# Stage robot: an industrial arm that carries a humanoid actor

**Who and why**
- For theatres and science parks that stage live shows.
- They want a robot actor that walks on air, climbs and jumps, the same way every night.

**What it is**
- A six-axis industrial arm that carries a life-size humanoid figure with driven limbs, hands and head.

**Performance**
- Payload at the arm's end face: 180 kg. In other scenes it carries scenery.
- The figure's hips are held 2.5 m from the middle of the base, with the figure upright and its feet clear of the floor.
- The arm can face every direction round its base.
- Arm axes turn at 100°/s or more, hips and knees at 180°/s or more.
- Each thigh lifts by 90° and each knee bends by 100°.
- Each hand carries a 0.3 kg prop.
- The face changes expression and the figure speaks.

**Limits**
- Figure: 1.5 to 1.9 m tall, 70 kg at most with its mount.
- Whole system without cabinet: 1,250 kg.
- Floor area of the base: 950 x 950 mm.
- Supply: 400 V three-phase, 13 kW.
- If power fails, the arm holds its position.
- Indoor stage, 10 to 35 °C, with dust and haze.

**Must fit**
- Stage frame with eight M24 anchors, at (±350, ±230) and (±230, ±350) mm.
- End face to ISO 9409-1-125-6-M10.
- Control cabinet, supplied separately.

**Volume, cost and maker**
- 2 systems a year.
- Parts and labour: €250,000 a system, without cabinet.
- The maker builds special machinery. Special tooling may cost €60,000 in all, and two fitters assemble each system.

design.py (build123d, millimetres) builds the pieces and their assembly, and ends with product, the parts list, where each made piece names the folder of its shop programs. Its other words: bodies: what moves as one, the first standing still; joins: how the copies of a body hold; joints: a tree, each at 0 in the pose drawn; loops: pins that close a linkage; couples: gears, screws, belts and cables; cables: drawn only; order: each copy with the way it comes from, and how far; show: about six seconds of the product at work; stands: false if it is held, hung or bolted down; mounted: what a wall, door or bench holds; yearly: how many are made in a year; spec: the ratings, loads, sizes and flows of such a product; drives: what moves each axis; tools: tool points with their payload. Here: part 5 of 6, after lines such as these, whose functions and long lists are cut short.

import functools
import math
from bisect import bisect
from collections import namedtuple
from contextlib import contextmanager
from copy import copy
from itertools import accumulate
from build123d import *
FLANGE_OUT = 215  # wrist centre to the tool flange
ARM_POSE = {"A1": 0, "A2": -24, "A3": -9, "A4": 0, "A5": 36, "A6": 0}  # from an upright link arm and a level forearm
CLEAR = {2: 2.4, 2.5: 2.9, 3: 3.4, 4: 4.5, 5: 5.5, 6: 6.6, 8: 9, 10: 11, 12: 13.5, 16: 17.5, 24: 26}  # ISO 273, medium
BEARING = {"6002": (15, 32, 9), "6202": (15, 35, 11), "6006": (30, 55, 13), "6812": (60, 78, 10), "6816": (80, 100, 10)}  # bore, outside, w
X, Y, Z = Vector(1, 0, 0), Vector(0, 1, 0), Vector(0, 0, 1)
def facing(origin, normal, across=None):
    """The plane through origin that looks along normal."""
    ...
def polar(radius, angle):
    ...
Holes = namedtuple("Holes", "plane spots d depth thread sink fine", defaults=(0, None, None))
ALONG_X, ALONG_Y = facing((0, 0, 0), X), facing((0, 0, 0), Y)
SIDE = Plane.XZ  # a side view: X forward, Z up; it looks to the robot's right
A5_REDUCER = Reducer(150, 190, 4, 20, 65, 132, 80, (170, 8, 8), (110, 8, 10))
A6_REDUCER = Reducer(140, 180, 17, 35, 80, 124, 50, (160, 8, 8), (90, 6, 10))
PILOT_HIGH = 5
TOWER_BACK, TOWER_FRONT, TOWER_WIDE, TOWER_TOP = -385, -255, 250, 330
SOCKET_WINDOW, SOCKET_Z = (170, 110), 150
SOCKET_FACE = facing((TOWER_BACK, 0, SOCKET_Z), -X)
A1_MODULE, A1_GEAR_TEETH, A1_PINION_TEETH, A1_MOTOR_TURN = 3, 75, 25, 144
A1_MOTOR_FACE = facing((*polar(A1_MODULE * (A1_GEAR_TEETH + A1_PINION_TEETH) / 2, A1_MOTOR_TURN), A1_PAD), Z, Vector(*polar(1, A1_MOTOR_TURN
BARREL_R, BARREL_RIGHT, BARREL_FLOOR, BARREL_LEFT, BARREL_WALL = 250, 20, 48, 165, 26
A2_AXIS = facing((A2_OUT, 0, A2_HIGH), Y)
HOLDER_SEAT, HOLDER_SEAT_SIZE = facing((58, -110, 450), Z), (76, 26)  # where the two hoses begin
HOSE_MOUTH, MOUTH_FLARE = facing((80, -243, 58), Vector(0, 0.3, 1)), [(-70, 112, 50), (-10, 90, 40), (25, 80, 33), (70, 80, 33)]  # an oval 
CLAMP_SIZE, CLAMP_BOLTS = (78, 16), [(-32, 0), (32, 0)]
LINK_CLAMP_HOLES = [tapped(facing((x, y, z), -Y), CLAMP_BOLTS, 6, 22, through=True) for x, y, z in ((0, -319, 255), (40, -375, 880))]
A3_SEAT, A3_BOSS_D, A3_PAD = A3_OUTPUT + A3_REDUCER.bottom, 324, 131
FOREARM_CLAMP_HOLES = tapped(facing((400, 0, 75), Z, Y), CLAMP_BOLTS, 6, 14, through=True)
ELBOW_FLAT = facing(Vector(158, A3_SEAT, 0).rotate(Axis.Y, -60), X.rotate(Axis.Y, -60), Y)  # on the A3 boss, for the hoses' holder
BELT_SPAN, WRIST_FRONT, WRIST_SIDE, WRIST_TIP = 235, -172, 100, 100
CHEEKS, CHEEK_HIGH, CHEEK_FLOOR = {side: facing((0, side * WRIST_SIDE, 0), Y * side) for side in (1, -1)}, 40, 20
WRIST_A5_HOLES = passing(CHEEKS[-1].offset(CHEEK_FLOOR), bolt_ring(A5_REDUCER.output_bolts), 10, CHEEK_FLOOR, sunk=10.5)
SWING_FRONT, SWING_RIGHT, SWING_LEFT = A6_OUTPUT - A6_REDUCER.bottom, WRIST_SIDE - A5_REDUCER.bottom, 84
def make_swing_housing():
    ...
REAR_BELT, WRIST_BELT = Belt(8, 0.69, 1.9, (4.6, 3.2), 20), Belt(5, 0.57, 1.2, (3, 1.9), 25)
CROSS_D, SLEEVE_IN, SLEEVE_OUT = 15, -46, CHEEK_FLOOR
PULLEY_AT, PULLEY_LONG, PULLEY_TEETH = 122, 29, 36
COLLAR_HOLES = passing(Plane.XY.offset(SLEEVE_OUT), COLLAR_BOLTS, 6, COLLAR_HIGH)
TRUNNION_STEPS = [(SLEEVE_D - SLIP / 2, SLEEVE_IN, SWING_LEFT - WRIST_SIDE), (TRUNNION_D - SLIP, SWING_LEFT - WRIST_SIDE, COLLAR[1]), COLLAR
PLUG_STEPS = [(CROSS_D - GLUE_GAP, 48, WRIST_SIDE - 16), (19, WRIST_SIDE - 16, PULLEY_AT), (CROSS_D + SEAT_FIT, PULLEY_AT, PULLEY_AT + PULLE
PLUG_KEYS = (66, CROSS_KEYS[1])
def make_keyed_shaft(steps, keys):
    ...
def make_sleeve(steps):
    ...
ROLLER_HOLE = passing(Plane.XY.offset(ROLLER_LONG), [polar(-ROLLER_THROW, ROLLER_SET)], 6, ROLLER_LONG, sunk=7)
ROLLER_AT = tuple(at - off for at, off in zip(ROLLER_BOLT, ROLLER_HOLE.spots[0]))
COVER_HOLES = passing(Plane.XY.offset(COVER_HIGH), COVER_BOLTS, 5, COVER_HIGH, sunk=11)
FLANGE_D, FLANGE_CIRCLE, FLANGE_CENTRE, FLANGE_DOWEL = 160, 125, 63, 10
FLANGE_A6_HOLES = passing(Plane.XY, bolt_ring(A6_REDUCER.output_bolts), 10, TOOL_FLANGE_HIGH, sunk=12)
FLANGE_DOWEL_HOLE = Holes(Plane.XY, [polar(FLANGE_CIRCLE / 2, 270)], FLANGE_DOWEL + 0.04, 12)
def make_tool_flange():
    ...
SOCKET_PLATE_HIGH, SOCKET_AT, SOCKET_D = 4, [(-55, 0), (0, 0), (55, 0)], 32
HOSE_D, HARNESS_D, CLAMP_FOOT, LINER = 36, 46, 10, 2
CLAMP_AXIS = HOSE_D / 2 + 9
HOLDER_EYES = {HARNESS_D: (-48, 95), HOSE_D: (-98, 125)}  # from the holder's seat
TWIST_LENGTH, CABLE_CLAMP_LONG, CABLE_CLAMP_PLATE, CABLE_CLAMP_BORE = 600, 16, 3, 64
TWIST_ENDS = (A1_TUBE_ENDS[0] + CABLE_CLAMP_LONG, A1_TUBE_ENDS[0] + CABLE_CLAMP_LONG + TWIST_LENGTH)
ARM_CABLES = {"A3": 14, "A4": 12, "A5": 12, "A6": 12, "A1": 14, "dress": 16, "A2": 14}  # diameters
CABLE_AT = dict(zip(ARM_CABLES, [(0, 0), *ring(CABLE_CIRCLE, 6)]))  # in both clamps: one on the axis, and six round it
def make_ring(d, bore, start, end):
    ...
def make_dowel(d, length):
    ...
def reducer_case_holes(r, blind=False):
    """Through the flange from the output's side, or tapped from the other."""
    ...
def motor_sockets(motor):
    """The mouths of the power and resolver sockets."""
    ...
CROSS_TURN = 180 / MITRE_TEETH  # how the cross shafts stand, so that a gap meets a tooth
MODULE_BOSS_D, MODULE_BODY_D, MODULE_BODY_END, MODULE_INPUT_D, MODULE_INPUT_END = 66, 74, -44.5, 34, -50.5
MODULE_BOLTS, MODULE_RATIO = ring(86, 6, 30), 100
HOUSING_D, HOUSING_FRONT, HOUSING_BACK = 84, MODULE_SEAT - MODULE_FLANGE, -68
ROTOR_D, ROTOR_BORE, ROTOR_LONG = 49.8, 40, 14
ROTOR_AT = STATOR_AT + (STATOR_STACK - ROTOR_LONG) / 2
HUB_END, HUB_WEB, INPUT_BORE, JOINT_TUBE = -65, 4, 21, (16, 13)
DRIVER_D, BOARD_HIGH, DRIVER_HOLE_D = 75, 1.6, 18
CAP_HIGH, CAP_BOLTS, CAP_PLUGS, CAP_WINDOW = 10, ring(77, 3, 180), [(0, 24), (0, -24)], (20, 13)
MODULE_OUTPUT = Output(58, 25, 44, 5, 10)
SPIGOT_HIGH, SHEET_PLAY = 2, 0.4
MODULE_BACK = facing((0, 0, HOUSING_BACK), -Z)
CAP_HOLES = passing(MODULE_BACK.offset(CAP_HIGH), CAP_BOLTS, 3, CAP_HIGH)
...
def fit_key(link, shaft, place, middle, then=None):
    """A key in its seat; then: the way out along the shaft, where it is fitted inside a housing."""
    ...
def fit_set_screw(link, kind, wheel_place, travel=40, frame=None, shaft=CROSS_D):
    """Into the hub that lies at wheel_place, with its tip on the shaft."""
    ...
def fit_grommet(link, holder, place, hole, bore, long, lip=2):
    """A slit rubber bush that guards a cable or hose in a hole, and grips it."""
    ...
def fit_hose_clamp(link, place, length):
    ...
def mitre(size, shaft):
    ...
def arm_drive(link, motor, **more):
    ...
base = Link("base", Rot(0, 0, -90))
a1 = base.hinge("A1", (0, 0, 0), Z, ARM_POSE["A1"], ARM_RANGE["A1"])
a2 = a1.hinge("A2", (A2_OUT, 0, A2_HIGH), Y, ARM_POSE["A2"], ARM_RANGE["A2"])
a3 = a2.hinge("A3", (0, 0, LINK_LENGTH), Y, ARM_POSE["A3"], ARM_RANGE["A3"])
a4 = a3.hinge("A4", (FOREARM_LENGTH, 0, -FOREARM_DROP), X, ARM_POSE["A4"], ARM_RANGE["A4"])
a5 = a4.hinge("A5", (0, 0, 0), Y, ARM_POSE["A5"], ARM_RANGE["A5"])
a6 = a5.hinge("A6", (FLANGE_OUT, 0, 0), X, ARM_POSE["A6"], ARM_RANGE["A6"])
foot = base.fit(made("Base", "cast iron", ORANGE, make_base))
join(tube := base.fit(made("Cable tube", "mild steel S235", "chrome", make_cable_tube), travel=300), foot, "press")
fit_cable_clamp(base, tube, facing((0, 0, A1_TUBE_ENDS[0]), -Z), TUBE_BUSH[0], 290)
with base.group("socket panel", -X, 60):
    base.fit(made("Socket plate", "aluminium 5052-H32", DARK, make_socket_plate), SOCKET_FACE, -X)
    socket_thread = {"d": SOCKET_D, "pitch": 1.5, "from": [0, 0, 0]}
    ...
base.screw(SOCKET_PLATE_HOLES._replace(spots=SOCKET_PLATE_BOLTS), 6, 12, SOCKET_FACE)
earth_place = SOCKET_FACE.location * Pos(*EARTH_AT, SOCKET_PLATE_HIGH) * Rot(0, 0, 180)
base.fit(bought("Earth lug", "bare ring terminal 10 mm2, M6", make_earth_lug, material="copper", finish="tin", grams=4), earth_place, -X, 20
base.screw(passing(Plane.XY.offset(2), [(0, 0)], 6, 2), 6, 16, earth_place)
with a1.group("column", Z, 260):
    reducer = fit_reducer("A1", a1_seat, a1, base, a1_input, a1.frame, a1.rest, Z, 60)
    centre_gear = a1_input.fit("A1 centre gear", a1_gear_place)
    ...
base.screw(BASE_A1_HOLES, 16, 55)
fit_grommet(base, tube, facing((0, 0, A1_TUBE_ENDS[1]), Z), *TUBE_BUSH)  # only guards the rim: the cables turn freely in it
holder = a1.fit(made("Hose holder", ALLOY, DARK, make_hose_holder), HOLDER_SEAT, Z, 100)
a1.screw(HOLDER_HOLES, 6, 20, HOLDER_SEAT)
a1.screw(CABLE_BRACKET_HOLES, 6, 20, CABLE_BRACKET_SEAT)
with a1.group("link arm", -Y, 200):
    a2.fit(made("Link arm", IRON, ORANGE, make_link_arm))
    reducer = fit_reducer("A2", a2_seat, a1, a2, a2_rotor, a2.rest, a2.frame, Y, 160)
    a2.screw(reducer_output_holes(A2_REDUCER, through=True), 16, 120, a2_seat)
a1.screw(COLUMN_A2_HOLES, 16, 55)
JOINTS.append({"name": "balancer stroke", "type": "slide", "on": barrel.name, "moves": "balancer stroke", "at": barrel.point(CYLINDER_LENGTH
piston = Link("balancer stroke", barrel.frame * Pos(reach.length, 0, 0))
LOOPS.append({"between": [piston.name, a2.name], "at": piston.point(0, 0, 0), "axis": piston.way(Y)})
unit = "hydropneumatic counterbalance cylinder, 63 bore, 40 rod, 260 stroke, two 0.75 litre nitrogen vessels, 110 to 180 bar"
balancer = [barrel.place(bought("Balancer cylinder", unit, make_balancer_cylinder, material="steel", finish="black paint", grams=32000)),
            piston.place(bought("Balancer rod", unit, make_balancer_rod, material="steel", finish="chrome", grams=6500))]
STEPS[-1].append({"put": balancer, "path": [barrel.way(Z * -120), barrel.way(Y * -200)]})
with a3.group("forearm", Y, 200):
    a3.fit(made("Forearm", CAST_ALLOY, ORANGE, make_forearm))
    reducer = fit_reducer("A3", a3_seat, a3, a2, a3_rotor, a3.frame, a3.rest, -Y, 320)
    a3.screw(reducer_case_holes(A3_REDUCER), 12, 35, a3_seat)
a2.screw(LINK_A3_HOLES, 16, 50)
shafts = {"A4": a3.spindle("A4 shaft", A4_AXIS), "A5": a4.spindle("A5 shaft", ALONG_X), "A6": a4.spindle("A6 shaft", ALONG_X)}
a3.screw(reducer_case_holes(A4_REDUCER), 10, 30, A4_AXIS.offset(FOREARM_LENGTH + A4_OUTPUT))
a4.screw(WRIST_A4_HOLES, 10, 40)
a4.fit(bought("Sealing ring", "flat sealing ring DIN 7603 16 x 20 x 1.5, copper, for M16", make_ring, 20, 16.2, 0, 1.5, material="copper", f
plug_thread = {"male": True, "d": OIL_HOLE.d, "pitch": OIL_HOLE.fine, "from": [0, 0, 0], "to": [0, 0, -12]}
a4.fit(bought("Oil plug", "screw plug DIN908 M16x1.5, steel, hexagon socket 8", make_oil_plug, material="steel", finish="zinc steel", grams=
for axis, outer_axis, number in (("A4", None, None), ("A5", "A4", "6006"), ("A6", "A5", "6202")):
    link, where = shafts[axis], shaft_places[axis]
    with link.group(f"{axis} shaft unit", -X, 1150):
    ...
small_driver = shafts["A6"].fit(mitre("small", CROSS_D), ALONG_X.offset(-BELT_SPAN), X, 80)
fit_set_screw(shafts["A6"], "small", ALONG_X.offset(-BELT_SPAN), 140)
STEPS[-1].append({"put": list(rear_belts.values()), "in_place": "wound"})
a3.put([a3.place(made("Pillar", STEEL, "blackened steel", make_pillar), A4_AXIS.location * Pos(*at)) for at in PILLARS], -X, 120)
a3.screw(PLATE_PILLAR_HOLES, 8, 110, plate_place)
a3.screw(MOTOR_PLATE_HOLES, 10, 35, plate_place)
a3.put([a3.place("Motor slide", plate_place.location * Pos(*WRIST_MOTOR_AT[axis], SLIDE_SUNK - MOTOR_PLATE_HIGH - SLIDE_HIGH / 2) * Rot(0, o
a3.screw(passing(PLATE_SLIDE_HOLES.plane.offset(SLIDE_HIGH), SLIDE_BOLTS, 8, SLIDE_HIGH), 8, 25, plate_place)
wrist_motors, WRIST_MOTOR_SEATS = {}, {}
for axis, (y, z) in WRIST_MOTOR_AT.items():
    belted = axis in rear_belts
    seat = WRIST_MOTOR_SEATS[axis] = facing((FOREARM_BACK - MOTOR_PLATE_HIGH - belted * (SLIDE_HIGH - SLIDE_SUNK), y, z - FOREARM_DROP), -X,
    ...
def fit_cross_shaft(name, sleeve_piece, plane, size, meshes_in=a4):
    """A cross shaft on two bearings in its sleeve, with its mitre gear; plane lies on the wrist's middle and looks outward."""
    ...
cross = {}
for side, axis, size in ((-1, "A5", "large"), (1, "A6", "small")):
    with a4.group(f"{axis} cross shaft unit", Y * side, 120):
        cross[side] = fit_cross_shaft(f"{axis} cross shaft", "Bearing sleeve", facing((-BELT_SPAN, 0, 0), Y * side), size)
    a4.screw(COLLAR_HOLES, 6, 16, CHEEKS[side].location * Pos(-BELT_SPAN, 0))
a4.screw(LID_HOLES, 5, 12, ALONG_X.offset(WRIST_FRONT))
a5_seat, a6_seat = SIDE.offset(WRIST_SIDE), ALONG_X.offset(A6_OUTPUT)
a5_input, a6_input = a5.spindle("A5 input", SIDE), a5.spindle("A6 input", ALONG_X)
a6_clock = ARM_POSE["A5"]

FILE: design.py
with aside(a4, "swing unit", Y * (PILOT_HIGH + 1), X * 300):
    swing = a5.fit(made("Swing housing", CAST_ALLOY, ORANGE, make_swing_housing))
    with a5.group("A6 reducer unit", X, 180):
        a6_reducer = fit_reducer("A6", a6_seat, a5, a6, a6_input, a5.frame, a6.frame * Pos(-FLANGE_OUT, 0, 0), X, 60, a6_clock)
        last_mitre = a6_input.fit(mitre("small", CROSS_D), turn(ALONG_X, a6_clock), -X, 50)
        fit_set_screw(a6_input, "small", turn(ALONG_X, a6_clock))
    a5.screw(reducer_case_holes(A6_REDUCER), 8, 25, a6_seat)
    a5_reducer = fit_reducer("A5", a5_seat, a5, a4, a5_input, a5.frame, a5.rest, -Y, 70, CROSS_TURN + ARM_POSE["A5"])
    a5.screw(reducer_case_holes(A5_REDUCER), 8, 20, a5_seat)
    fit_bearing("6816", ALONG_Y.offset(SWING_LEFT - BEARING["6816"][2]), a4, a5, None, swing, Y, 40)
a4.screw(WRIST_A5_HOLES, 10, 25)
with a4.group("trunnion unit", Y, 130):
    swing_cross = fit_cross_shaft("A6 swing shaft", made("Trunnion", STEEL, "bright steel", make_sleeve, TRUNNION_STEPS), ALONG_Y, "small", a5)
a4.screw(COLLAR_HOLES, 6, 16, CHEEKS[1])
a5_input.frame, plug_place = a4.frame, turn(SIDE, CROSS_TURN)
with a5_input.group("plug shaft unit", -Y, 110):
    join(a5_input.fit(made("Plug shaft", SHAFT_STEEL, "bright steel", make_keyed_shaft, PLUG_STEPS, PLUG_KEYS), plug_place), a5_reducer[2], "glue")  # retaining compound; the key carries the torque
    for middle in PLUG_KEYS:
        fit_key(a5_input, CROSS_D, plug_place, middle)
pulleys = {}
for side, far_link in ((-1, a5_input), (1, swing_cross[0])):
    cheek = CHEEKS[side]
    for link, x in ((cross[side][0], -BELT_SPAN), (far_link, 0)):
        pulley_place = turn(facing((x, side * PULLEY_AT, 0), Y * side), CROSS_TURN)
        pulleys[link.name] = link.place("Pulley", pulley_place, a4.frame)
        a4.put([pulleys[link.name]], Y * side, 50)
        fit_set_screw(link, "pulley", pulley_place, 24, a4.frame)
    roller_place = cheek.location * Pos(*ROLLER_AT, CHEEK_FLOOR)
    roller = a4.spindle(f"{'A6' if side > 0 else 'A5'} belt roller", Plane(roller_place))
    a4.put([a4.place("Roller hub", roller_place), roller.place("Roller", roller_place)], cheek.z_dir, 40)
    a4.screw(ROLLER_HOLE, 6, 35, roller_place)
    belt = a4.place("Wrist belt", facing((0, side * PULLEY_AT, 0), Y * side).offset((PULLEY_LONG - WRIST_BELT.wide) / 2))
    STEPS[-1].append({"put": [belt], "in_place": "wound"})
    couple(cross[side][0], far_link, None, (pulleys[cross[side][0].name], pulleys[far_link.name]), belt=belt)
    a4.fit("Wrist cover", cheek.offset(CHEEK_HIGH), cheek.z_dir, 40)
    a4.screw(COVER_HOLES, 5, 16, cheek.offset(CHEEK_HIGH))
couple(a5_input, a5, ARM_DRIVES["A5"][0], (a5_reducer[2], a5_reducer[1]), unit=True)
couple(shafts["A5"], cross[-1][0], 1, (large_driver, cross[-1][2]))
couple(a6_input, a6, -ARM_DRIVES["A6"][0], (a6_reducer[2], a6_reducer[1]), unit=True)
couple(swing_cross[0], a6_input, -1, (swing_cross[2], last_mitre))
couple(shafts["A6"], cross[1][0], -1, (small_driver, cross[1][2]))
arm_drive(a4, wrist_motors["A4"])
arm_drive(a5, wrist_motors["A5"], **{"with": "A4"})
arm_drive(a6, wrist_motors["A6"], **{"with": "A5"})  # its motor also turns with A4
tool_flange = a6.fit(made("Tool flange", STEEL, "bright steel", make_tool_flange), ALONG_X, X)
a6.screw(FLANGE_A6_HOLES, 10, 35, ALONG_X)
for link, holes in ((a2, LINK_CLAMP_HOLES[0]), (a2, LINK_CLAMP_HOLES[1]), (a3, FOREARM_CLAMP_HOLES)):
    fit_hose_clamp(link, holes.plane, 20)
holder = a3.fit("Elbow holder", ELBOW_FLAT, ELBOW_FLAT.z_dir)
a3.screw(ELBOW_HOLDER_HOLES, 6, 16, ELBOW_FLAT)
for d, at in ELBOW_EYES.items():
    fit_grommet(a3, holder, ELBOW_FLAT.location * ALONG_X.location * Pos(*at), d + 2 * EYE_LINER, d, HEAVY)

# ================================================================ the figure, from the flange out
SHEET_ALLOY, FRAME_ALLOY, GREY, SILVER = "aluminium 5052-H32", "aluminium 7075-T6", "#77767a paint", "#c4c4c8 paint"
FIGURE_RANGE = {"waist yaw": (-30, 30), "waist roll": (-15, 15), "waist pitch": (-20, 20), "neck yaw": (-60, 60), "neck pitch": (-30, 30), "neck roll": (-20, 20),
                "shoulder pitch": (-120, 30), "shoulder spread": (0, 95), "shoulder twist": (-45, 45), "elbow": (-120, 0), "wrist roll": (-80, 80), "wrist pitch": (-50, 50), "finger": (-90, 0),
                "hip roll": (-15, 30), "hip pitch": (-105, 15), "hip yaw": (-30, 30), "knee": (0, 120), "ankle pitch": (-35, 35), "ankle roll": (-15, 15)}
FIGURE_POSE = {"waist yaw": -25, "waist roll": 4, "waist pitch": -3, "neck yaw": 2, "neck pitch": 6, "neck roll": -1,
               "left shoulder pitch": -29, "left shoulder spread": 14, "left shoulder twist": 29, "left elbow": -101, "left wrist roll": -72, "left wrist pitch": 46, "left finger": -4, "left thumb": -35,
               "right shoulder pitch": -62, "right shoulder spread": 1, "right shoulder twist": 4, "right elbow": -116, "right wrist roll": -55, "right wrist pitch": 48, "right finger": -18, "right thumb": -10,
               "left hip roll": -1, "left hip pitch": -52, "left hip yaw": 26, "left knee": 28, "left ankle pitch": 16,
               "right hip roll": 7, "right hip pitch": -47, "right hip yaw": 16, "right knee": 90, "right ankle pitch": -10, "right ankle roll": -4}
MODULE_DRIVE = (52, 107, 200)  # rated and peak torque, and degrees a second
SERVOS = {"Shoulder": (SHOULDER_SERVO, (20, 40, 120), 620), "Spread": (SPREAD_SERVO, (20, 40, 120), 620), "Small": (SMALL_SERVO, (10, 20, 200), 330),
          "Roll": (ROLL_SERVO, (2, 4, 180), 190), "Wrist": (WRIST_SERVO, (2, 4, 180), 105)}
for kind, (servo, rating, grams) in SERVOS.items():
    unit = f"servo actuator {servo.d} x {servo.length} with gearing, output bearing, absolute encoder and bus driver that shorts the windings without power, 48 V, {rating[0]} N m" + ", 12 V tool outlet" * (kind == "Wrist") + ", hollow shaft" * bool(servo.bore)
    bought(f"{kind} servo", unit, make_servo_case, servo, holes=servo_holes(servo), material="aluminium and steel", finish="clear anodised" if kind == "Wrist" else DARK, grams=round(0.85 * grams))
    bought(f"{kind} servo output", unit, make_servo_output, servo, holes=[output_holes(servo.output)], material="steel", finish="bright steel", grams=round(0.15 * grams))
unit = f"right-angle servo actuator, gear head {GEAR_HEAD} square, with output bearing, absolute encoder and bus driver that shorts the windings without power, 48 V, {MODULE_DRIVE[0]} N m"
bought("Waist actuator", unit, make_waist_actuator, material="aluminium and steel", finish=DARK, grams=850)
bought("Waist actuator output", unit, make_waist_output, material="steel", finish="bright steel", grams=350)
unit = f"strain wave reducer with crossed roller bearing, hollow, high torque size 20, {MODULE_RATIO} to 1, {MODULE_DRIVE[0]} N m"
bought("Wave reducer case", unit, make_wave_case, material="steel", finish="grey steel", grams=700)
bought("Wave reducer output", unit, make_wave_output, holes=[output_holes(MODULE_OUTPUT)], material="steel", finish="bright steel", grams=370)
bought("Wave generator", unit, make_wave_generator, holes=[INPUT_HOLES], material="steel", finish="bright steel", grams=150)
unit = "frameless torque motor 70 x 10, bore 40, 48 V, 0.75 N m"
bought("Joint stator", unit, make_stator, material="laminated steel and copper", finish="copper", grams=192)
bought("Joint rotor", unit, make_ring, ROTOR_D, ROTOR_BORE, ROTOR_AT, ROTOR_AT + ROTOR_LONG, material="steel and neodymium", finish="nickel", grams=72)
bought("Encoder ring", "magnetised encoder ring 39 x 34 x 1.5, two tracks", make_ring, ROTOR_BORE - 1, MODULE_INPUT_D, HUB_END - 1.5, HUB_END, material="ferrite", finish="dark grey", grams=3)
unit = "micro worm gear servo N20 with encoder and bus driver, 12 V, 0.2 N m"
bought("Finger servo", unit, make_micro_servo, material="steel and brass", finish="nickel", grams=16)
bought("Finger servo shaft", unit, make_micro_shaft, material="steel", finish="bright steel", grams=0.6)
for name, long in (("Finger pin", 8), ("Link pin", 6)):
    bought(name, f"round head grooved pin ISO 8746, {FINGER_PIN} x {long}", make_finger_pin, FINGER_PIN, long, material="steel", finish="bright steel", grams=0.03 * long + 0.05)
made("Joint housing", ALLOY, DARK, make_joint_housing)
made("Rotor hub", ALLOY, "aluminium", make_rotor_hub)
made("Joint tube", ALLOY, "aluminium", make_joint_tube)
made("Driver board", "FR4", "green", make_driver_board)
made("Joint cap", "PA12", BLACK, make_joint_cap)
for name in (*FRAMES, *MILLED):
    finish = DARK if name.startswith(("Hip", "Thigh", "Shin", "Ankle", "Chest", "Cage back", "Cage side", "Neck bracket", "Shoulder")) else "clear anodised"
    made(name, SHEET_ALLOY if name in FRAMES else FRAME_ALLOY, finish, make_frame if name in FRAMES else make_milled, name)
SIDES = {"left": 1, "right": -1}
CLAMSHELLS = {"Shin": (make_shin_shell,), "Chest": (make_chest_shell,),
              **{f"{name.title()} {limb}": (make, side) for name, side in SIDES.items() for limb, make in (("thigh", make_thigh_shell), ("arm", make_arm_shell))}}
for name, maker in CLAMSHELLS.items():
    made(f"{name} front", "PA12", WHITE, *maker, True)
    made(f"{name} back", "PA12", WHITE, *maker, False)
for name, make in (("Heel", make_heel), ("Forefoot", make_forefoot), ("Hip belt", make_belt_shell), ("Skull", make_skull)):
    made(name, "PA12", WHITE, make)
for name, make in (("Finger root", make_finger_root), ("Finger middle", make_finger_middle), ("Finger tip", make_finger_tip), ("Palm strap", make_palm_strap)):
    made(name, "PA12", SILVER, make)
LINKS = {}


def axis_of(parent, name, origin, axis, side=""):
    whole = f"{side} {name}".strip()
    LINKS[whole] = parent.hinge(whole, origin, axis, FIGURE_POSE.get(whole, 0), FIGURE_RANGE[name])
    return LINKS[whole]


def fit_module(joint, carrier, seat, turner, face, *moves, thick=RING_PLATE):
    """A joint module, built aside and screwed into the carrier's lug; face is where its output meets the turner."""
    seat, rotor = Plane(located(seat)), carrier.spindle(f"{joint.name} rotor", Plane(located(seat)))
    out, board = seat.z_dir, seat.location * MODULE_BACK.location
    with aside(carrier, f"{joint.name} module", out * -14, *moves):
        reducer = [carrier.place("Wave reducer case", seat), turner.place("Wave reducer output", face), rotor.place("Wave generator", seat)]
        carrier.put(reducer, out, 60)
        join(tube := turner.place("Joint tube", face), reducer[1], "press")
        carrier.put([tube], -out, 70)
        with carrier.group(f"{joint.name} rotor unit", -out, 40):
            hub = rotor.fit("Rotor hub", seat, out)
            join(magnets := rotor.fit("Joint rotor", seat, -out, 25), hub, "glue")
            join(rotor.fit("Encoder ring", seat, -out, 10), hub, "glue")
        rotor.screw(HUB_HOLES, 3, 10, seat)
        with carrier.group(f"{joint.name} stator unit", -out, 70):
            housing = carrier.fit("Joint housing", seat, out)
            join(stator := carrier.fit("Joint stator", seat, out, 50), housing, "glue")
        carrier.fit("Driver board", board, -out, 12)
        carrier.fit("Joint cap", board, -out, 12)
        carrier.screw(CAP_HOLES, 3, 16, seat)
    carrier.screw(on_module(seat, thick)[0], 4, 20)
    sense = Vector(carrier.way(out)).dot(Vector(next(j for j in JOINTS if j["name"] == joint.name)["axis"])) * (1 if turner is joint else -1)
    couple(rotor, joint, -MODULE_RATIO * round(sense), (reducer[2], reducer[1]), unit=True)
    drive(joint, (stator, magnets), *MODULE_DRIVE)
    PLUGS[joint.name] = (carrier, [board * Pos(*at, BOARD_HIGH + 1) for at in CAP_PLUGS])
    BOARDS.append((carrier, board))


def fit_servo(kind, joint, carrier, seat, turner, face, thick, *moves, grip=None, front=False):
    """A servo actuator, screwed to the carrier's lug; face is where its output meets the turner."""
    servo, rating, _ = SERVOS[kind]
    seat = Plane(located(seat))
    names = [carrier.place(f"{kind} servo", seat), turner.place(f"{kind} servo output", face)]
    fit_by(carrier, names, seat.z_dir * (-servo.proud - 4 if front else 4), *moves)
    if servo is WRIST_SERVO:
        carrier.screw(servo_holes(servo)[0], servo.thread, 30, seat)
    else:
        carrier.screw(on_servo(seat, servo, thick, grip, front)[0], servo.thread, 2 * ((grip or thick) // 2) + 6)
    drive(joint, names, *rating)
    PLUGS[joint.name] = (carrier, [seat.location * floor.location for floor in servo_sockets(servo)])
    return names


def screw_on_output(link, face, output, thick, grip=None):
    link.screw(on_output(Plane(located(face)), output, thick, grip)[0], output.thread, (grip or thick) + output.deep - 2)


def screw_on_module(link, face, frame=None):
    """frame: the copy whose pilot hole takes a bush, where a cable comes through the joint."""
    face = Plane(located(face))
    link.screw(on_output(face)[0], MODULE_OUTPUT.thread, 12)
    if frame:
        fit_grommet(link, frame, face.offset(PLATE), MODULE_OUTPUT.pilot + SHEET_PLAY, 20, PLATE - SPIGOT_HIGH - 2, 1.2)


def fit_clamshell(link, name, posts, pads, back=(X * -110,), parting=LIMB_PARTING, travel=110):
    fit_by(link, [link.place(f"{name} back")], *back)
    link.screw(screwed_on(pads), 4, 8 if pads is SHIN_SHELL_HOLES else 10)
    link.fit(f"{name} front", way=X, travel=travel)
    link.screw(post_holes(parting, posts, 100 if parting is LIMB_PARTING else 50)[0], *POST_SCREW, tapping=True)


PLUGS, BOARDS = {}, []

# ---------------------------------------------------------------- adapter and pelvis
with a6.group("adapter", X, 40):
    adapter = a6.fit(made("Adapter flange", ALLOY, "clear anodised", make_adapter_flange), ALONG_X, X)
    dowel = a6.fit(bought("Dowel 10", "ISO2338 10x28", make_dowel, FLANGE_DOWEL, 28, finish="ground steel"), ALONG_X.location * Pos(*FLANGE_DOWEL_HOLE.spots[0], ADAPTER_HIGH - 28), -X, 30)
    join(dowel, adapter, "press")
    a6.fit(made("Adapter column", ALLOY, "clear anodised", make_adapter_column), ALONG_X, X, 20)
    a6.screw(ADAPTER_COLUMN_HOLES, 8, 20, ALONG_X)
a6.screw(ADAPTER_FLANGE_HOLES, 10, 35, ALONG_X)
with a6.group("hose bracket", X, 200):
    a6.fit("Hose bracket", ALONG_X, X)
    box_place, block_place = ALONG_X.location * BOX_PLACE, ALONG_X.location * BLOCK_PLACE
    for name, sold_as, size, holes, sockets, place, under, grams, plug in (
            ("Coupling box", "coupling box 100 x 76 x 56 with stop relay and two keyed service sockets, 48 V 40 A", BOX, BOX_HOLES, BOX_SOCKETS, box_place, BRACKET_BOX_HOLES[0], 560, ("Box plug", 36, 40, "white plastic")),
            ("Junction block", "hose junction block 76 x 68 x 54 with bus coupler and two keyed sockets, 48 V 40 A", BLOCK, BLOCK_HOLES, BLOCK_SOCKETS, block_place, BRACKET_BOX_HOLES[1], 380, ("Bus plug", 30, 48, "nickel"))):
        a6.fit(bought(name, sold_as, make_enclosure, size, [*holes, sockets], holes=[*holes, sockets], material="aluminium", finish="black paint", grams=grams), place, X)
        a6.screw(under, 5, 12, ALONG_X)
        a6.screw(holes[1], 5, 20, place, bright=True)
        bought(plug[0], f"circular terminating plug {plug[1]} across, M16 x 1.5", make_box_plug, *plug[1:3], material="zinc", finish=plug[3], grams=55, threads=[plug_thread])
        a6.put([a6.place(plug[0], place * sockets.plane.location * Pos(*at)) for at in sockets.spots], Plane(place * sockets.plane.location).z_dir, 20)
    terminal_place = block_place * BLOCK_HOLES[2].plane.location
    a6.fit(bought("Terminal strip", "plug-in terminal strip, 8 ways at 5 mm, with screw flanges", make_terminal_strip, material="PA6", finish="#2f8f62 plastic", grams=14), terminal_place, X)
    a6.screw(TERMINAL_HOLES, 3, 16, terminal_place)
    fit_hose_clamp(a6, ALONG_X.location * END_CLAMP_PLACE, 16)
a6.screw(BRACKET_HOLES, 6, 16, ALONG_X)
pelvis = copy(a6)
pelvis.frame = a6.frame * Pos(PELVIS_OUT, 0, -PELVIS_DROP)
with pelvis.group("pelvis", X, 60):
    pelvis.fit("Pelvis frame", way=X)
    pelvis.put([pelvis.place("Pelvis rib", Pos(0, side * RIB_Y, 0)) for side in (1, -1)], X, 30)
    pelvis.screw(RIB_SCREWS[0], 5, 16)
    deck = pelvis.fit("Pelvis deck", way=Z)
    for holes in (DECK_SCREWS[0], RIB_SCREWS[1]):
        pelvis.screw(holes, 5, 16)
    fit_grommet(pelvis, deck, DECK_FACE.location * Pos(*LOOM_HOLE[:2]), LOOM_HOLE[2], 14, RING_PLATE)
pelvis.screw(PELVIS_ADAPTER_HOLES, 8, 25)
waist_yaw = axis_of(pelvis, "waist yaw", (0, 0, 0), Z)
fit_module(waist_yaw, pelvis, WAIST_YAW_SEAT, waist_yaw, WAIST_YAW_SEAT, X * 130)

# ---------------------------------------------------------------- legs
pelvis.fit("Hip belt", way=X, travel=160)
pelvis.screw(PELVIS_BELT_HOLES, 3.9, 16, tapping=True)

for name, side in SIDES.items():
    roll = axis_of(pelvis, "hip roll", (0, side * HIP_Y, 0), X * side, name)
    pitch = axis_of(roll, "hip pitch", (0, 0, 0), Y, name)
    thigh = axis_of(pitch, "hip yaw", (0, 0, 0), Z * side, name)
    shin = axis_of(thigh, "knee", (0, 0, -THIGH_LENGTH), Y, name)
    ankle = axis_of(shin, "ankle pitch", (0, 0, -SHIN_LENGTH), Y, name)
    foot_link = axis_of(ankle, "ankle roll", (0, 0, -ANKLE_DROP), X * side, name)
    foot_link.frame *= Pos(0, 0, ANKLE_DROP)
    rolled, swung = Rot(90 - 90 * side, 0, 0), Rot(0, 0, 90 - 90 * side)  # the right hip takes the left one's frames, turned over
    fit_module(roll, pelvis, HIP_ROLL_SEATS[side], roll, HIP_ROLL_FACE, Z * -130)
    screw_on_module(roll, HIP_ROLL_FACE, roll.fit("Hip yoke", rolled, X))
    fit_module(pitch, roll, rolled * HIP_PITCH_SEAT.location, pitch, swung * HIP_PITCH_SEAT.location, X * 130)
    with pitch.group(f"{name} leg", Y * side, 140):
        thigh_frame = thigh.fit("Thigh frame")
        fit_module(thigh, thigh, HIP_YAW_SEAT, pitch, HIP_YAW_SEAT, X * 130)
        hip_bracket = pitch.fit("Hip bracket", swung)
        screw_on_module(pitch, HIP_YAW_SEAT, hip_bracket)
        fit_clamshell(thigh, f"{name.title()} thigh", THIGH_POSTS, THIGH_SHELL_HOLES)
        with shin.group(f"{name} shin", -Y, 110):
            shin.fit("Shin frame")
            fit_module(shin, shin, KNEE_SEAT, thigh, KNEE_FACE, X * 130, thick=HEAVY)
            fit_servo("Small", ankle, shin, ANKLE_SEAT, ankle, ANKLE_FACE, HEAVY, -Y * 60)
            with ankle.group(f"{name} foot", -Y, 80):
                ankle.fit("Ankle bracket")
                fit_servo("Small", foot_link, ankle, FOOT_SEAT, foot_link, FOOT_SEAT, LIGHT, X * 60)
                foot_link.fit("Foot plate", way=X, travel=140)
                screw_on_output(foot_link, FOOT_SEAT, SMALL_SERVO.output, LIGHT)
            screw_on_output(ankle, ANKLE_FACE, SMALL_SERVO.output, LIGHT)
            for piece, holes, way in (("Heel", HEEL_HOLES, -Z), ("Forefoot", FOREFOOT_HOLES, X)):
                foot_link.fit(piece, way=way, travel=90)
                foot_link.screw(sole_holes(holes), 3, 6)
            fit_clamshell(shin, "Shin", SHIN_POSTS, SHIN_SHELL_HOLES)
        screw_on_module(thigh, KNEE_FACE, thigh_frame)
    screw_on_module(pitch, swung * HIP_PITCH_SEAT.location, hip_bracket)

# ---------------------------------------------------------------- waist and chest
waist_roll = axis_of(waist_yaw, "waist roll", (0, 0, WAIST_ROLL_Z), X)
chest = axis_of(waist_roll, "waist pitch", (0, 0, WAIST_PITCH_Z), Y)
with waist_yaw.group("waist yoke", Z, 60):
    turntable = waist_yaw.fit("Waist yoke")
    bush = bought("Waist bush", f"bronze plain bearing for bonding, bore {WAIST_PIN[0]} E7, {WAIST_BUSH_D} outside, {PLATE} long", make_ring, WAIST_BUSH_D, WAIST_PIN[0] + 0.06, -PLATE, 0, material="bronze", finish="bronze", grams=6)
    join(waist_yaw.fit(bush, WAIST_BUSH_HOLE.plane, X, 20), turntable, "glue")
screw_on_module(waist_yaw, WAIST_YAW_SEAT, turntable)
fit_module(waist_roll, waist_yaw, WAIST_ROLL_SEAT, waist_roll, SPINE_FACE, Z * 130)
with aside(waist_roll, "cage", X * -4, Z * 130):
    waist_roll.fit("Cage back", way=-X)
    waist_roll.put([waist_roll.place("Cage side", Pos(0, side * CAGE_SIDE_Y, 0)) for side in (1, -1)], X, 30)
    waist_roll.screw(cage_screws("back", CAGE_SIDE_Y, -CAGE_SIDE_Y)[0], 5, 16)
screw_on_module(waist_roll, SPINE_FACE)
with waist_roll.group("cage front", X, 40):
    uprights = waist_roll.fit("Cage front", way=X)
    pin = bought("Waist pin", f"ISO2338 {WAIST_PIN[0]}x{WAIST_PIN[1]}", make_dowel, *WAIST_PIN, finish="ground steel")
    join(waist_roll.fit(pin, WAIST_PIN_HOLE.plane.offset(-WAIST_PIN[1]), X, 30), uprights, "press")
waist_roll.screw(cage_screws("front", CAGE_SIDE_Y, -CAGE_SIDE_Y)[0], 5, 16)
with chest.group("chest frame", Z, 130):
    chest.fit("Chest frame")
    chest.fit("Chest root", way=X)
    chest.screw(ROOT_SCREWS[0], 6, 16)
    chest.put([chest.place("Shoulder lug", Pos(0, side * LUG_Y, SHOULDER_Z) * Rot(90 - 90 * side, 0, 0) * Pos(0, 0, -SHOULDER_Z)) for side in (1, -1)], X, 30)
    chest.screw(lug_screws(LUG_Y, -LUG_Y)[0], 5, 16)
    chest.fit("Neck deck", way=X)
    chest.screw(NECK_DECK_SCREWS[0], 4, 12)
    board_place = CHEST_BOARD_HOLES.plane.offset(SPACER_HIGH)
    bought("Spacer", "aluminium spacer 6 x 3.2 x 10", make_ring, 6, 3.2, 0, SPACER_HIGH, material="aluminium", finish="aluminium", grams=0.5)
    chest.put([chest.place("Spacer", CHEST_BOARD_HOLES.plane.location * Pos(*at)) for at in POWER_BOLTS], X, 20)
    chest.fit(made("Power board", "FR4", "black", make_power_board), board_place, X)
    chest.screw(POWER_BOARD_HOLES, 3, 20, board_place)
    computer_place = facing((CHEST_WALL, 0, COMPUTER_Z), X)
    chest.fit(bought("Computer", "fanless embedded computer with fieldbus master and audio amplifier, 12 V 25 W", make_computer, holes=[COMPUTER_HOLES], material="aluminium", finish=DARK, grams=480), computer_place, X)
    chest.screw(CHEST_COMPUTER_HOLES, 4, 12)
# The two actuators carry the chest between them. One leads; the other is braced against it to take up the play, so the axis has the rating of one.
for side, seat in WAIST_PITCH_SEATS.items():
    actuator = [waist_roll.place("Waist actuator", seat), chest.place("Waist actuator output", CHEST_FACES[side])]
    waist_roll.put(actuator, Y * side, 40)
    waist_roll.screw(GEAR_HEAD_HOLES, 5, 45, seat)
    chest.screw(WAIST_OUTPUT_HOLES, WAIST_OUTPUT.thread, 50, CHEST_FACES[side])
drive(chest, actuator, *MODULE_DRIVE)
PLUGS[chest.name] = (waist_roll, [seat.location * WAIST_MOTOR_AXIS.location * Pos(side * off, 0, WAIST_MOTOR_END - SERVO_SOCKET[2]) for side, seat in WAIST_PITCH_SEATS.items() for off in (6, -6)])

# ---------------------------------------------------------------- neck and head
neck = axis_of(chest, "neck yaw", (0, 0, NECK_PITCH_Z), Z)
nod = axis_of(neck, "neck pitch", (0, 0, 0), Y)
head = axis_of(nod, "neck roll", (0, 0, NECK_ROLL_Z), X)
fit_servo("Small", neck, chest, NECK_YAW_SEAT, neck, NECK_YAW_FACE, ARM_PLATE, X * 90, grip=HEAVY, front=True)
neck.fit("Neck bracket")
screw_on_output(neck, NECK_YAW_FACE, SMALL_SERVO.output, LIGHT)
fit_servo("Small", nod, neck, NOD_SEAT, nod, NOD_SEAT, LIGHT, Z * 70)
fit_by(nod, [yoke := nod.place("Neck yoke")], Y * -4, Z * 70)
screw_on_output(nod, NOD_SEAT, SMALL_SERVO.output, ARM_PLATE, LIGHT)
pivot = nod.fit(bought("Dowel 6", f"ISO2338 {PIVOT_D}x{NECK_PIVOT_LONG}", make_dowel, PIVOT_D, NECK_PIVOT_LONG, finish="ground steel"), NECK_PIVOT_HOLE.plane.offset(-NECK_PIVOT_LONG), Y, 30)
join(pivot, yoke, "press")
fit_servo("Small", head, nod, TILT_SEAT, head, TILT_FACE, SMALL_PLATE, X * 60, grip=LIGHT)
with aside(head, "head frame", X * 4, Z * 80):
    head.fit("Head frame")
    head.fit(bought("Projector", "LED pico projector with wide lens, 200 lumen, 12 V 18 W", make_projector, holes=[PROJECTOR_HOLES], material="aluminium", finish=BLACK, grams=150), PROJECTOR_AT)
    head.screw(SHELF_HOLES, 3, 10)
screw_on_output(head, TILT_FACE, SMALL_SERVO.output, LIGHT)
head.fit("Skull", way=-X, travel=140)
head.screw(screwed_on(SKULL_HOLES), 4, 8)
head.fit(made("Face", "PA12", "#fff4fb plastic", make_face), way=X, travel=80)
for plane in TEMPLES.values():
    head.screw(post_holes(plane, [(0, 0)], 20)[0], *POST_SCREW, tapping=True)


# ---------------------------------------------------------------- arms and hands
def finger_linkage(curl):
    """With the knuckle at curl: the tip's angle on the root, and the link's direction in the palm, from +X toward +Z."""
    joint = Vector(*polar(BONE, -90 - curl))
    to_anchor, horn = Vector(*ANCHOR) - joint, math.hypot(*HORN)
    opening = math.acos((to_anchor.length ** 2 + horn ** 2 - LINK_SPAN ** 2) / (2 * to_anchor.length * horn))
    turned_to = math.degrees(math.atan2(to_anchor.Y, to_anchor.X) - opening)
    link = joint + Vector(*polar(horn, turned_to)) - Vector(*ANCHOR)
    return math.degrees(math.atan2(HORN[1], HORN[0])) - turned_to - curl, math.degrees(math.atan2(link.Y, link.X))


def fit_finger(hand, name, place, curl, palm, way=X):
    seat = copy(hand)
    seat.frame = hand.frame * place
    bend, heading = finger_linkage(curl)
    root = seat.hinge(name, (0, 0, 0), Y, curl, FIGURE_RANGE["finger"])
    tip = root.hinge(f"{name} tip", (0, 0, -BONE), Y, bend, (-110, 5))
    rod_link = seat.hinge(f"{name} link", (ANCHOR[0], 0, ANCHOR[1]), Y, -heading, (-10, 110))
    LOOPS.append({"between": [rod_link.name, tip.name], "at": tip.point(HORN[0], LINK_Y, HORN[1]), "axis": tip.way(Y)})
    heads = LINK_Y - LINK_THICK - 0.15
    with seat.group(name, way, 45):
        servo = [seat.place("Finger servo"), root.place("Finger servo shaft")]
        seat.put(servo, X, 20)
        join(root.fit("Finger root", way=Y, travel=20), servo[1], "glue")  # on the shaft's flat
        end, last = tip.fit("Finger middle", way=-Z, travel=20), Pos(0, 0, -MIDDLE_BONE) * Rot(0, -TIP_BEND, 0)
        join(tip.fit("Finger tip", last, Y, 12), end, "glue")  # epoxy on the lap
        join(tip.fit("Finger pin", last * facing((0, TIP_SIDE, 0), Y).location, Y, 14), end, "press")
        join(tip.fit("Finger pin", facing((0, 4.4, 0), Y), Y, 14), end, "press")
        rod_link.fit("Finger link", facing((0, LINK_Y, 0), -Y), -Y, 10)
        join(tip.fit("Link pin", facing((HORN[0], heads, HORN[1]), -Y), -Y, 10), end, "press")
    join(anchor := seat.place("Link pin", facing((ANCHOR[0], heads, ANCHOR[1]), -Y)), palm, "press")
    fit_by(seat, [anchor], Y * -6.3, X * -12)
    drive(root, servo, 0.2, 0.4, 200)
    PLUGS[name] = (hand, [place * Pos(0, sum(GEARBOX_SIDES) / 2, MICRO_LONG)])
    return servo[0]


for name, side in SIDES.items():
    shoulder = axis_of(chest, "shoulder pitch", (0, side * SHOULDER_Y, SHOULDER_Z), Y, name)
    spread = axis_of(shoulder, "shoulder spread", (0, 0, 0), X * side, name)
    upper = axis_of(spread, "shoulder twist", (0, 0, 0), Z * side, name)
    lower = axis_of(upper, "elbow", (0, 0, -UPPER_ARM_LENGTH), Y, name)
    wrist = axis_of(lower, "wrist roll", (0, 0, -LOWER_ARM_LENGTH), Z * side, name)
    hand = axis_of(wrist, "wrist pitch", (0, 0, 0), Y, name)
    rolled, swung = Rot(90 - 90 * side, 0, 0), Rot(0, 0, 90 - 90 * side)
    fit_servo("Shoulder", shoulder, chest, SHOULDER_SEATS[side], shoulder, rolled * SHOULDER_FACE.location, RING_PLATE, X * 90, grip=HEAVY, front=True)
    shoulder.fit("Shoulder bracket", rolled, Y * side)
    screw_on_output(shoulder, rolled * SHOULDER_FACE.location, SHOULDER_SERVO.output, ARM_PLATE, LIGHT)
    fit_servo("Spread", spread, shoulder, rolled * SPREAD_SEAT.location, spread, SPREAD_SEAT, ARM_PLATE, Y * side * 80, grip=LIGHT)
    with spread.group(f"{name} arm", X, 100):
        spread.fit("Upper arm frame")
        fit_servo("Shoulder", upper, spread, TWIST_SEAT, upper, TWIST_SEAT, PLATE, Z * -40)
        upper.fit("Twist bracket", way=-Z)
        screw_on_output(upper, TWIST_SEAT, SHOULDER_SERVO.output, TWIST_PLATE)
        fit_servo("Small", lower, upper, ELBOW_SEAT, lower, ELBOW_FACE, SMALL_PLATE, -Y * 60, grip=LIGHT)
    screw_on_output(spread, SPREAD_SEAT, SPREAD_SERVO.output, ARM_PLATE, LIGHT)
    fit_clamshell(spread, f"{name.title()} arm", ARM_POSTS, ARM_SHELL_HOLES, (X * -60,), ARM_PARTING, 50)
    with aside(lower, f"{name} forearm", Y * -2.5, Z * -60):
        rails = lower.fit("Lower arm frame")
        fit_grommet(lower, rails, CROSS_WALL_HOLE.plane, CROSS_WALL_HOLE.d, 9, CROSS_WALL_HOLE.depth, 1.2)
        fit_servo("Roll", wrist, lower, ROLL_SEAT, wrist, ROLL_FACE, LIGHT, X * 40, front=True)
        wrist.fit("Wrist bracket", swung, -Z)
        screw_on_output(wrist, ROLL_FACE, ROLL_SERVO.output, LIGHT)
        fit_servo("Wrist", hand, wrist, swung * FLEX_SEAT.location, hand, swung * FLEX_SEAT.location, LIGHT, -Z * 50)
        with aside(hand, f"{name} hand", Y * side * -4, Z * -50):
            palm, (*fingers, thumb) = hand.fit(made(f"{name.title()} palm", "PA12", SILVER, make_palm, side)), knuckles(side)
            for k, place in enumerate(fingers):
                fit_finger(hand, f"{name} finger {k + 1}", place, FIGURE_POSE[f"{name} finger"], palm)
            hand.fit("Palm strap", way=X, travel=20)
            hand.screw(palm_screws(STRAP_POSTS)[0], *POST_SCREW, tapping=True)
            with hand.group(f"{name} thumb unit", X, 40):
                ball = hand.fit(made(f"{name.title()} thumb base", "PA12", WHITE, make_thumb_base, side))
                join(fit_finger(hand, f"{name} thumb", thumb, FIGURE_POSE[f"{name} thumb"], ball, -Z), ball, "glue")  # potted in epoxy
            hand.screw(palm_screws(PALM_POSTS, side)[0], *POST_SCREW, tapping=True)
        hand.screw(palm_ear(side)[0], WRIST_SERVO.output.thread, 8)
    screw_on_output(lower, ELBOW_FACE, SMALL_SERVO.output, SMALL_PLATE, LIGHT)
    pin = bought("Elbow pin", f"ISO2338 {PIVOT_D}x{ELBOW_PIVOT_LONG}", make_dowel, PIVOT_D, ELBOW_PIVOT_LONG, finish="ground steel")
    join(lower.fit(pin, ELBOW_PIVOT_HOLE.plane.offset(-ELBOW_PIVOT_LONG), Y, 24), rails, "press")

# ---------------------------------------------------------------- the shells that close the figure
chest.fit("Chest back", way=-X, travel=130)
chest.screw(screwed_on(CHEST_SHELL_HOLES), 4, 12)
with chest.group("chest front", X, 130):
    chest.fit("Chest front", way=X)
    speaker_place = facing((PANEL_FLOOR, 0, PANEL_Z + SPEAKER_Z), X)
    chest.fit(bought("Speaker", "speech driver with metal dust cap, 50 across, 8 ohm, 3 W", make_speaker, material="steel and paper", finish="grey steel", grams=28), speaker_place, X)
    chest.fit(made("Chest panel", "PA12", GREY, make_chest_panel), way=X)
    chest.fit(made("Belly dome", "PA12", "#a8480f paint", make_belly_dome), way=-X, travel=110)
    for plane, spots in ((PANEL_PLANE, PANEL_POSTS), (DOME_PLANE, DOME_POSTS)):
        chest.screw(Holes(plane.offset(POST_FLOOR), spots, CLEAR[3], POST_FLOOR), *POST_SCREW, tapping=True)
chest.screw(post_holes(CHEST_PARTING, CHEST_POSTS)[0], *POST_SCREW, tapping=True)

# ================================================================ cables
# Rails, from the cabinet through the three keyed sockets in the base:
#   400 V AC, 32 A in all: a hybrid cable from its inverter to each of the arm's six motors (4 x 6 mm2 for A1 to A3, 4 x 2.5 mm2 for A4 to A6).
#   Earth: the power socket's earth contact goes to a screw of its own in the base, and a core of each motor cable to that motor's case.
#   24 V DC, 8 A: the six spring brakes, each on its own output, by a pair in the same cable; the resolvers return by its screened pairs.
#   48 V DC, 30 A, fieldbus and the two-channel stop circuit: through the dress hose to the junction block and the coupling box, and on to the power board in the chest.
#   All seven cables through A1 are torsion-rated robot cable, 360 degrees a metre either way; between their two clamps they lie greased and untied.
#   Power board: an 8 A time-lag fuse for each leg and the waist, 5 A for each arm and the neck; a 12 V 5 A converter for computer and projector.
#   The leads of legs and waist have two cores for each pole and a twisted pair for the bus; the thinnest carries 10 A.
#   Each chain carries 48 V and the bus from driver to driver: the ten joint modules' boards (motor, encoder ring) and the servos' own drivers.
#   All these drivers, the modules' boards too, short their motor's windings when the 48 V goes, so that the figure sinks slowly.
#   The last driver of a chain leaves its second socket free: the bus is terminated on the power board and in the computer.
#   The finger servos take 12 V and its signal by two leads each from the wrist pitch servo's tool outlet; the speaker hangs on the computer's amplifier.
#   The cabinet's stop button opens the contactors of the 400 V and 48 V rails and drops the brakes; the figure has no stop button of its own.
def cable(d, *stops, finish="black rubber", **ratings):
    """stops: (link, point) or (link, point, direction), each in its link's frame."""
    points = [Vector(link.point(*at)) for link, at, *_ in stops]
    steps = [(b - a).normalized() for a, b in zip(points, points[1:])]
    ways = [Vector(link.way(Vector(way[0]))) if way else steps[max(k - 1, 0)] + steps[min(k, len(steps) - 1)] for k, (link, _, *way) in enumerate(stops)]
    CABLES.append({"d": d, "finish": finish, **ratings, "through": [[stop[0].name, numbers(point), numbers(way.normalized())] for stop, point, way in zip(stops, points, ways)]})


def along(link, *points):
    return [(link, point) for point in points]


def straight(link, start, way, long):
    return [(link, tuple(Vector(start) + way * run), way) for run in (0, long)]


def leaving(link, mouth, long):
    """Out of a socket, along its axis."""
    mouth = Plane(located(mouth))
    return straight(link, mouth.origin, mouth.z_dir, long)


def backward(stops):
    return [(link, at, *(-way for way in ways)) for link, at, *ways in stops[::-1]]


def out_of(joint, socket, long=7):
    carrier, mouths = PLUGS[joint.name]
    return leaving(carrier, mouths[socket], long)


def into(joint, socket, long=7):
    return backward(out_of(joint, socket, long))


def bow(link, centre, start, axis, angle, steps=3):
    """A bend round the axis through centre, from start on."""
    arms = [(Vector(start) - Vector(centre)).rotate(Axis((0, 0, 0), axis), angle * k / steps) for k in range(steps + 1)]
    return [(link, tuple(Vector(centre) + arm), axis.cross(arm)) for arm in arms]


def through(joint, socket, rise=8, long=BOARD_HIGH + SPIGOT_HIGH - HOUSING_BACK):
    """From a socket in the back of a joint module or a hollow servo, in a half turn into its bore, and on to its output."""
    carrier, mouths = PLUGS[joint.name]
    start, other = (Plane(mouth).offset(rise) for mouth in (mouths[socket], mouths[1 - socket]))
    inward, back = (other.origin - start.origin) / 2, start.z_dir
    loop = bow(carrier, start.origin + inward / 2, start.origin, back.cross(inward).normalized(), 180, 4)
    return [out_of(joint, socket)[0], *loop, (carrier, tuple(start.origin + inward - back * (rise + long)), -back)]


def in_clamp(link, holes, way):
    return straight(link, holes.plane.offset(CLAMP_AXIS).origin - way * 14, way, 28)


def in_holder(d):
    x, z = HOLDER_EYES[d]
    return straight(a1, HOLDER_SEAT.origin + Vector(x, CLAMP_SIZE[1] / 2, z), -Y, 28)


# ---------------------------------------------------------------- the arm: two hoses, and a hybrid cable for each motor
# The arm's A4 and A6 turn 350 degrees either way; with the figure's hose on, the controller keeps them to a part of that.
BUNDLE = (HARNESS_D + HOSE_D) / 2
LOW_TIE, HIGH_TIE = facing((95, -408, 418), Vector(1, 0.3, 0), Z), facing((40, -343, 1160), Z, Vector(0.5, -0.87, 0))  # on the harness, with X toward the dress hose


def in_tie(link, tie, d):
    return link, tuple(tie.from_local_coords((BUNDLE * (d == HOSE_D), 0, 0))), tie.z_dir


def over_elbow(d):
    return straight(a3, ELBOW_FLAT.from_local_coords((-14, *ELBOW_EYES[d])), Y, 22)


HARNESS_WAY = [*in_holder(HARNESS_D), *along(a1, (-30, -260, 490), (-120, -385, 425), (-30, -445, 418)), in_tie(a1, LOW_TIE, HARNESS_D), *along(a1, (315, -338, 440), (415, -288, 570)),
               *straight(a2, HOSE_MOUTH.offset(-40).origin, HOSE_MOUTH.z_dir, 100), *along(a2, (45, -215, 400), (20, -280, 750), (25, -305, 1000)), in_tie(a2, HIGH_TIE, HARNESS_D), (a3, (108, -278, 136)),
               *over_elbow(HARNESS_D), (a3, (125, 30, 190), Y)]
HOSE_END_X = ADAPTER_HIGH + BRACKET_THICK + CLAMP_AXIS

DRESS_WAY = [*in_holder(HOSE_D), *along(a1, (-45, -260, 540), (-115, -380, 475), (-25, -440, 460)), in_tie(a1, LOW_TIE, HOSE_D), *along(a1, (265, -358, 515)), (a2, (10, -342, 80)),
             *in_clamp(a2, LINK_CLAMP_HOLES[0], Z), (a2, (6, -374, 370)), (a2, (22, -406, 570)), *in_clamp(a2, LINK_CLAMP_HOLES[1], Z), in_tie(a2, HIGH_TIE, HOSE_D), (a3, (116, -306, 168)),
             *over_elbow(HOSE_D), *along(a3, (185, -35, 232), (305, -4, 132)), *in_clamp(a3, FOREARM_CLAMP_HOLES, X), *along(a3, (560, -45, 105), (660, -160, 10), (715, -192, -135)),
             *along(a4, (-165, -205, -200), (0, -206, -240)), (a6, (22, -194, -128)), *straight(a6, (HOSE_END_X, HOSE_END[0], HOSE_END[1] - 14), Z, 28)]
for link, tie in ((a1, LOW_TIE), (a2, HIGH_TIE)):  # white ties bind the two hoses
    rim = [(centre + x, y, 0) for centre, d, turns in ((BUNDLE, HOSE_D, range(-80, 81, 40)), (0, HARNESS_D, range(90, 271, 45))) for x, y in (polar(d / 2 + 3, angle) for angle in turns)]
    cable(7, *along(link, *(tuple(tie.from_local_coords(at)) for at in (*rim, rim[0]))), finish="white plastic")
cable(HARNESS_D, *HARNESS_WAY)
cable(HOSE_D, *DRESS_WAY)


CLAMP_BEND, WIDE_BEND, ARCH_TURN = 68, 78, 80  # the bundle's radius where it leaves a clamp; the same for a cable that leaves alone; the way it arches on the column
CABLE_SOCKET = {"A1": 0, "A2": 0, "A3": 1, "A4": 1, "A5": 1, "A6": 1, "dress": 2}
IN_BASE = {"A1": (-6, 64), "A2": (-27, 33), "A3": (0, 32), "A4": (-8, 19), "A5": (7, 18), "A6": (14, 30), "dress": (3, 48)}  # Y and Z, where they pass each other on the way to the lower clamp
PAST_THE_RISER = {"A3": [(39, 134, 676), (52, 38, 581), (45, -15, 555)], "A4": [(56, 120, 679), (57, 26, 594), (37, -31, 563)], "A5": [(44, 109, 680), (56, 10, 608), (24, -52, 559)],
                  "A6": [(21, 118, 668), (47, 47, 570), (45, -10, 542)], "dress": [(-142, -43, 723), (-113, -31, 650), (-57, -51, 592)]}  # from the arch down to the hoses


def out_of_clamp(link, name, end, toward, angle, radius=CLAMP_BEND):
    """From the lower (0) or upper (1) end of the twist length through its clamp, and round a bend that heads toward an angle about A1."""
    out, way, held = Z if end else -Z, Vector(*polar(1, toward)), Vector(*CABLE_AT[name], TWIST_ENDS[end])
    start = held + out * (CABLE_CLAMP_LONG + CABLE_CLAMP_PLATE)
    return [(link, tuple(held), out), *bow(link, start + way * (radius - way.dot(start)), start, out.cross(way), angle, angle // 45)]


def through_a1(name, arch, *stops):
    """From the back of a socket in the base to the lower clamp, up the axis, and on from the upper clamp."""
    y = SOCKET_AT[CABLE_SOCKET[name]][0]
    cable(ARM_CABLES[name], (base, (TOWER_BACK + 26, y, SOCKET_Z), X), *along(base, (-305, y * 0.9, 118), (-255, y * 0.8, 72), (-160, *IN_BASE[name])), *backward(out_of_clamp(base, name, 0, 180, 90)),
          *out_of_clamp(a1, name, 1, *arch), *along(a1, *PAST_THE_RISER.get(name, ())), *stops, kind="torsion-rated robot cable", degrees_per_metre=360)


def to_motor(link, kind, seat, side):
    return backward(leaving(link, located(seat) * motor_sockets(MOTORS[kind][0])[side].location, 25))


through_a1("A1", (A1_MOTOR_TURN, 45, WIDE_BEND), *along(a1, (-107, 74, 802), (-178, 144, 734)), *to_motor(a1, "Large", A1_MOTOR_FACE, 0))
through_a1("A2", (ARCH_TURN, 90), *along(a1, (48, 171, 761), (142, 253, 612), (330, 275, 570), (435, 282, 625)), *to_motor(a1, "Large", A2_AXIS.offset(BARREL_FLOOR), 1))
through_a1("A3", (ARCH_TURN, 135), *HARNESS_WAY, *along(a3, (140, 140, 172), (170, 265, 85), (135, 338, 35)), *to_motor(a3, "Elbow", ALONG_Y.offset(A3_PAD), 0))
for axis, way_round in (("A4", [(-250, 20, 215), (-490, 20, 190)]), ("A5", [(-250, -60, 215), (-500, -150, 90), (-530, -110, -120)]), ("A6", [(-250, 70, 215), (-500, 150, 90), (-530, 110, -120)])):
    through_a1(axis, (ARCH_TURN, 135), *HARNESS_WAY, *along(a3, (70, 100, 200), (-60, 80, 205), *way_round), *to_motor(a3, "Wrist", WRIST_MOTOR_SEATS[axis], 0))
through_a1("dress", (195, 135, WIDE_BEND), *DRESS_WAY)
cable(5, (base, tuple((earth_place * Pos(20, 0, 3.4)).position), -Y), (base, tuple(SOCKET_FACE.from_local_coords((SOCKET_AT[0][0], 23, SOCKET_PLATE_HIGH + 3.4))), Z), finish="green rubber")

# ---------------------------------------------------------------- the figure: two looms beside the waist, and a daisy chain for each limb
POWER_PLUGS = {"feed": (-44, -16), "waist": (44, -16), "left leg": (20, -16), "right leg": (-20, -16), "left arm": (44, 16), "right arm": (-44, 16), "neck": (-15, 16), "computer": (28, 16)}  # on the board
CHAIN_FUSE = 8  # amperes, time-lag, for each leg and the waist
CHAIN_CORES = {4: (0.34, 10), 5: (0.5, 12), 6: (0.75, 16), 10: (0.75, 16)}  # by a lead's diameter: mm2 of a power core, and the amperes that a pole's two cores carry


def chain_lead(d, *stops):
    core, amps = CHAIN_CORES[d]
    cable(d, *stops, cores=f"4 x {core} mm2 for 48 V and 2 x 0.14 mm2 for the bus, fine-stranded, ETFE in a PUR sheath", amps=amps, fuse_amps=CHAIN_FUSE)


def from_board(plug):
    return leaving(chest, board_place.location * Pos(*POWER_PLUGS[plug], BOARD_HIGH + 1), 22)


def beside_waist(side):
    """Round the chest's frame, and down behind a waist actuator."""
    return [*along(chest, (0, side * 56, 68), (-16, side * 68, 52), (-38, side * 68, 38), (-46, side * 66, 6)), *along(waist_roll, (-42, side * 66, 60), (-36, side * 70, 5))]


def through_servo(joint, socket, rise):
    return through(joint, socket, rise, SHOULDER_SERVO.length + SHOULDER_SERVO.proud - SPIGOT_HIGH)
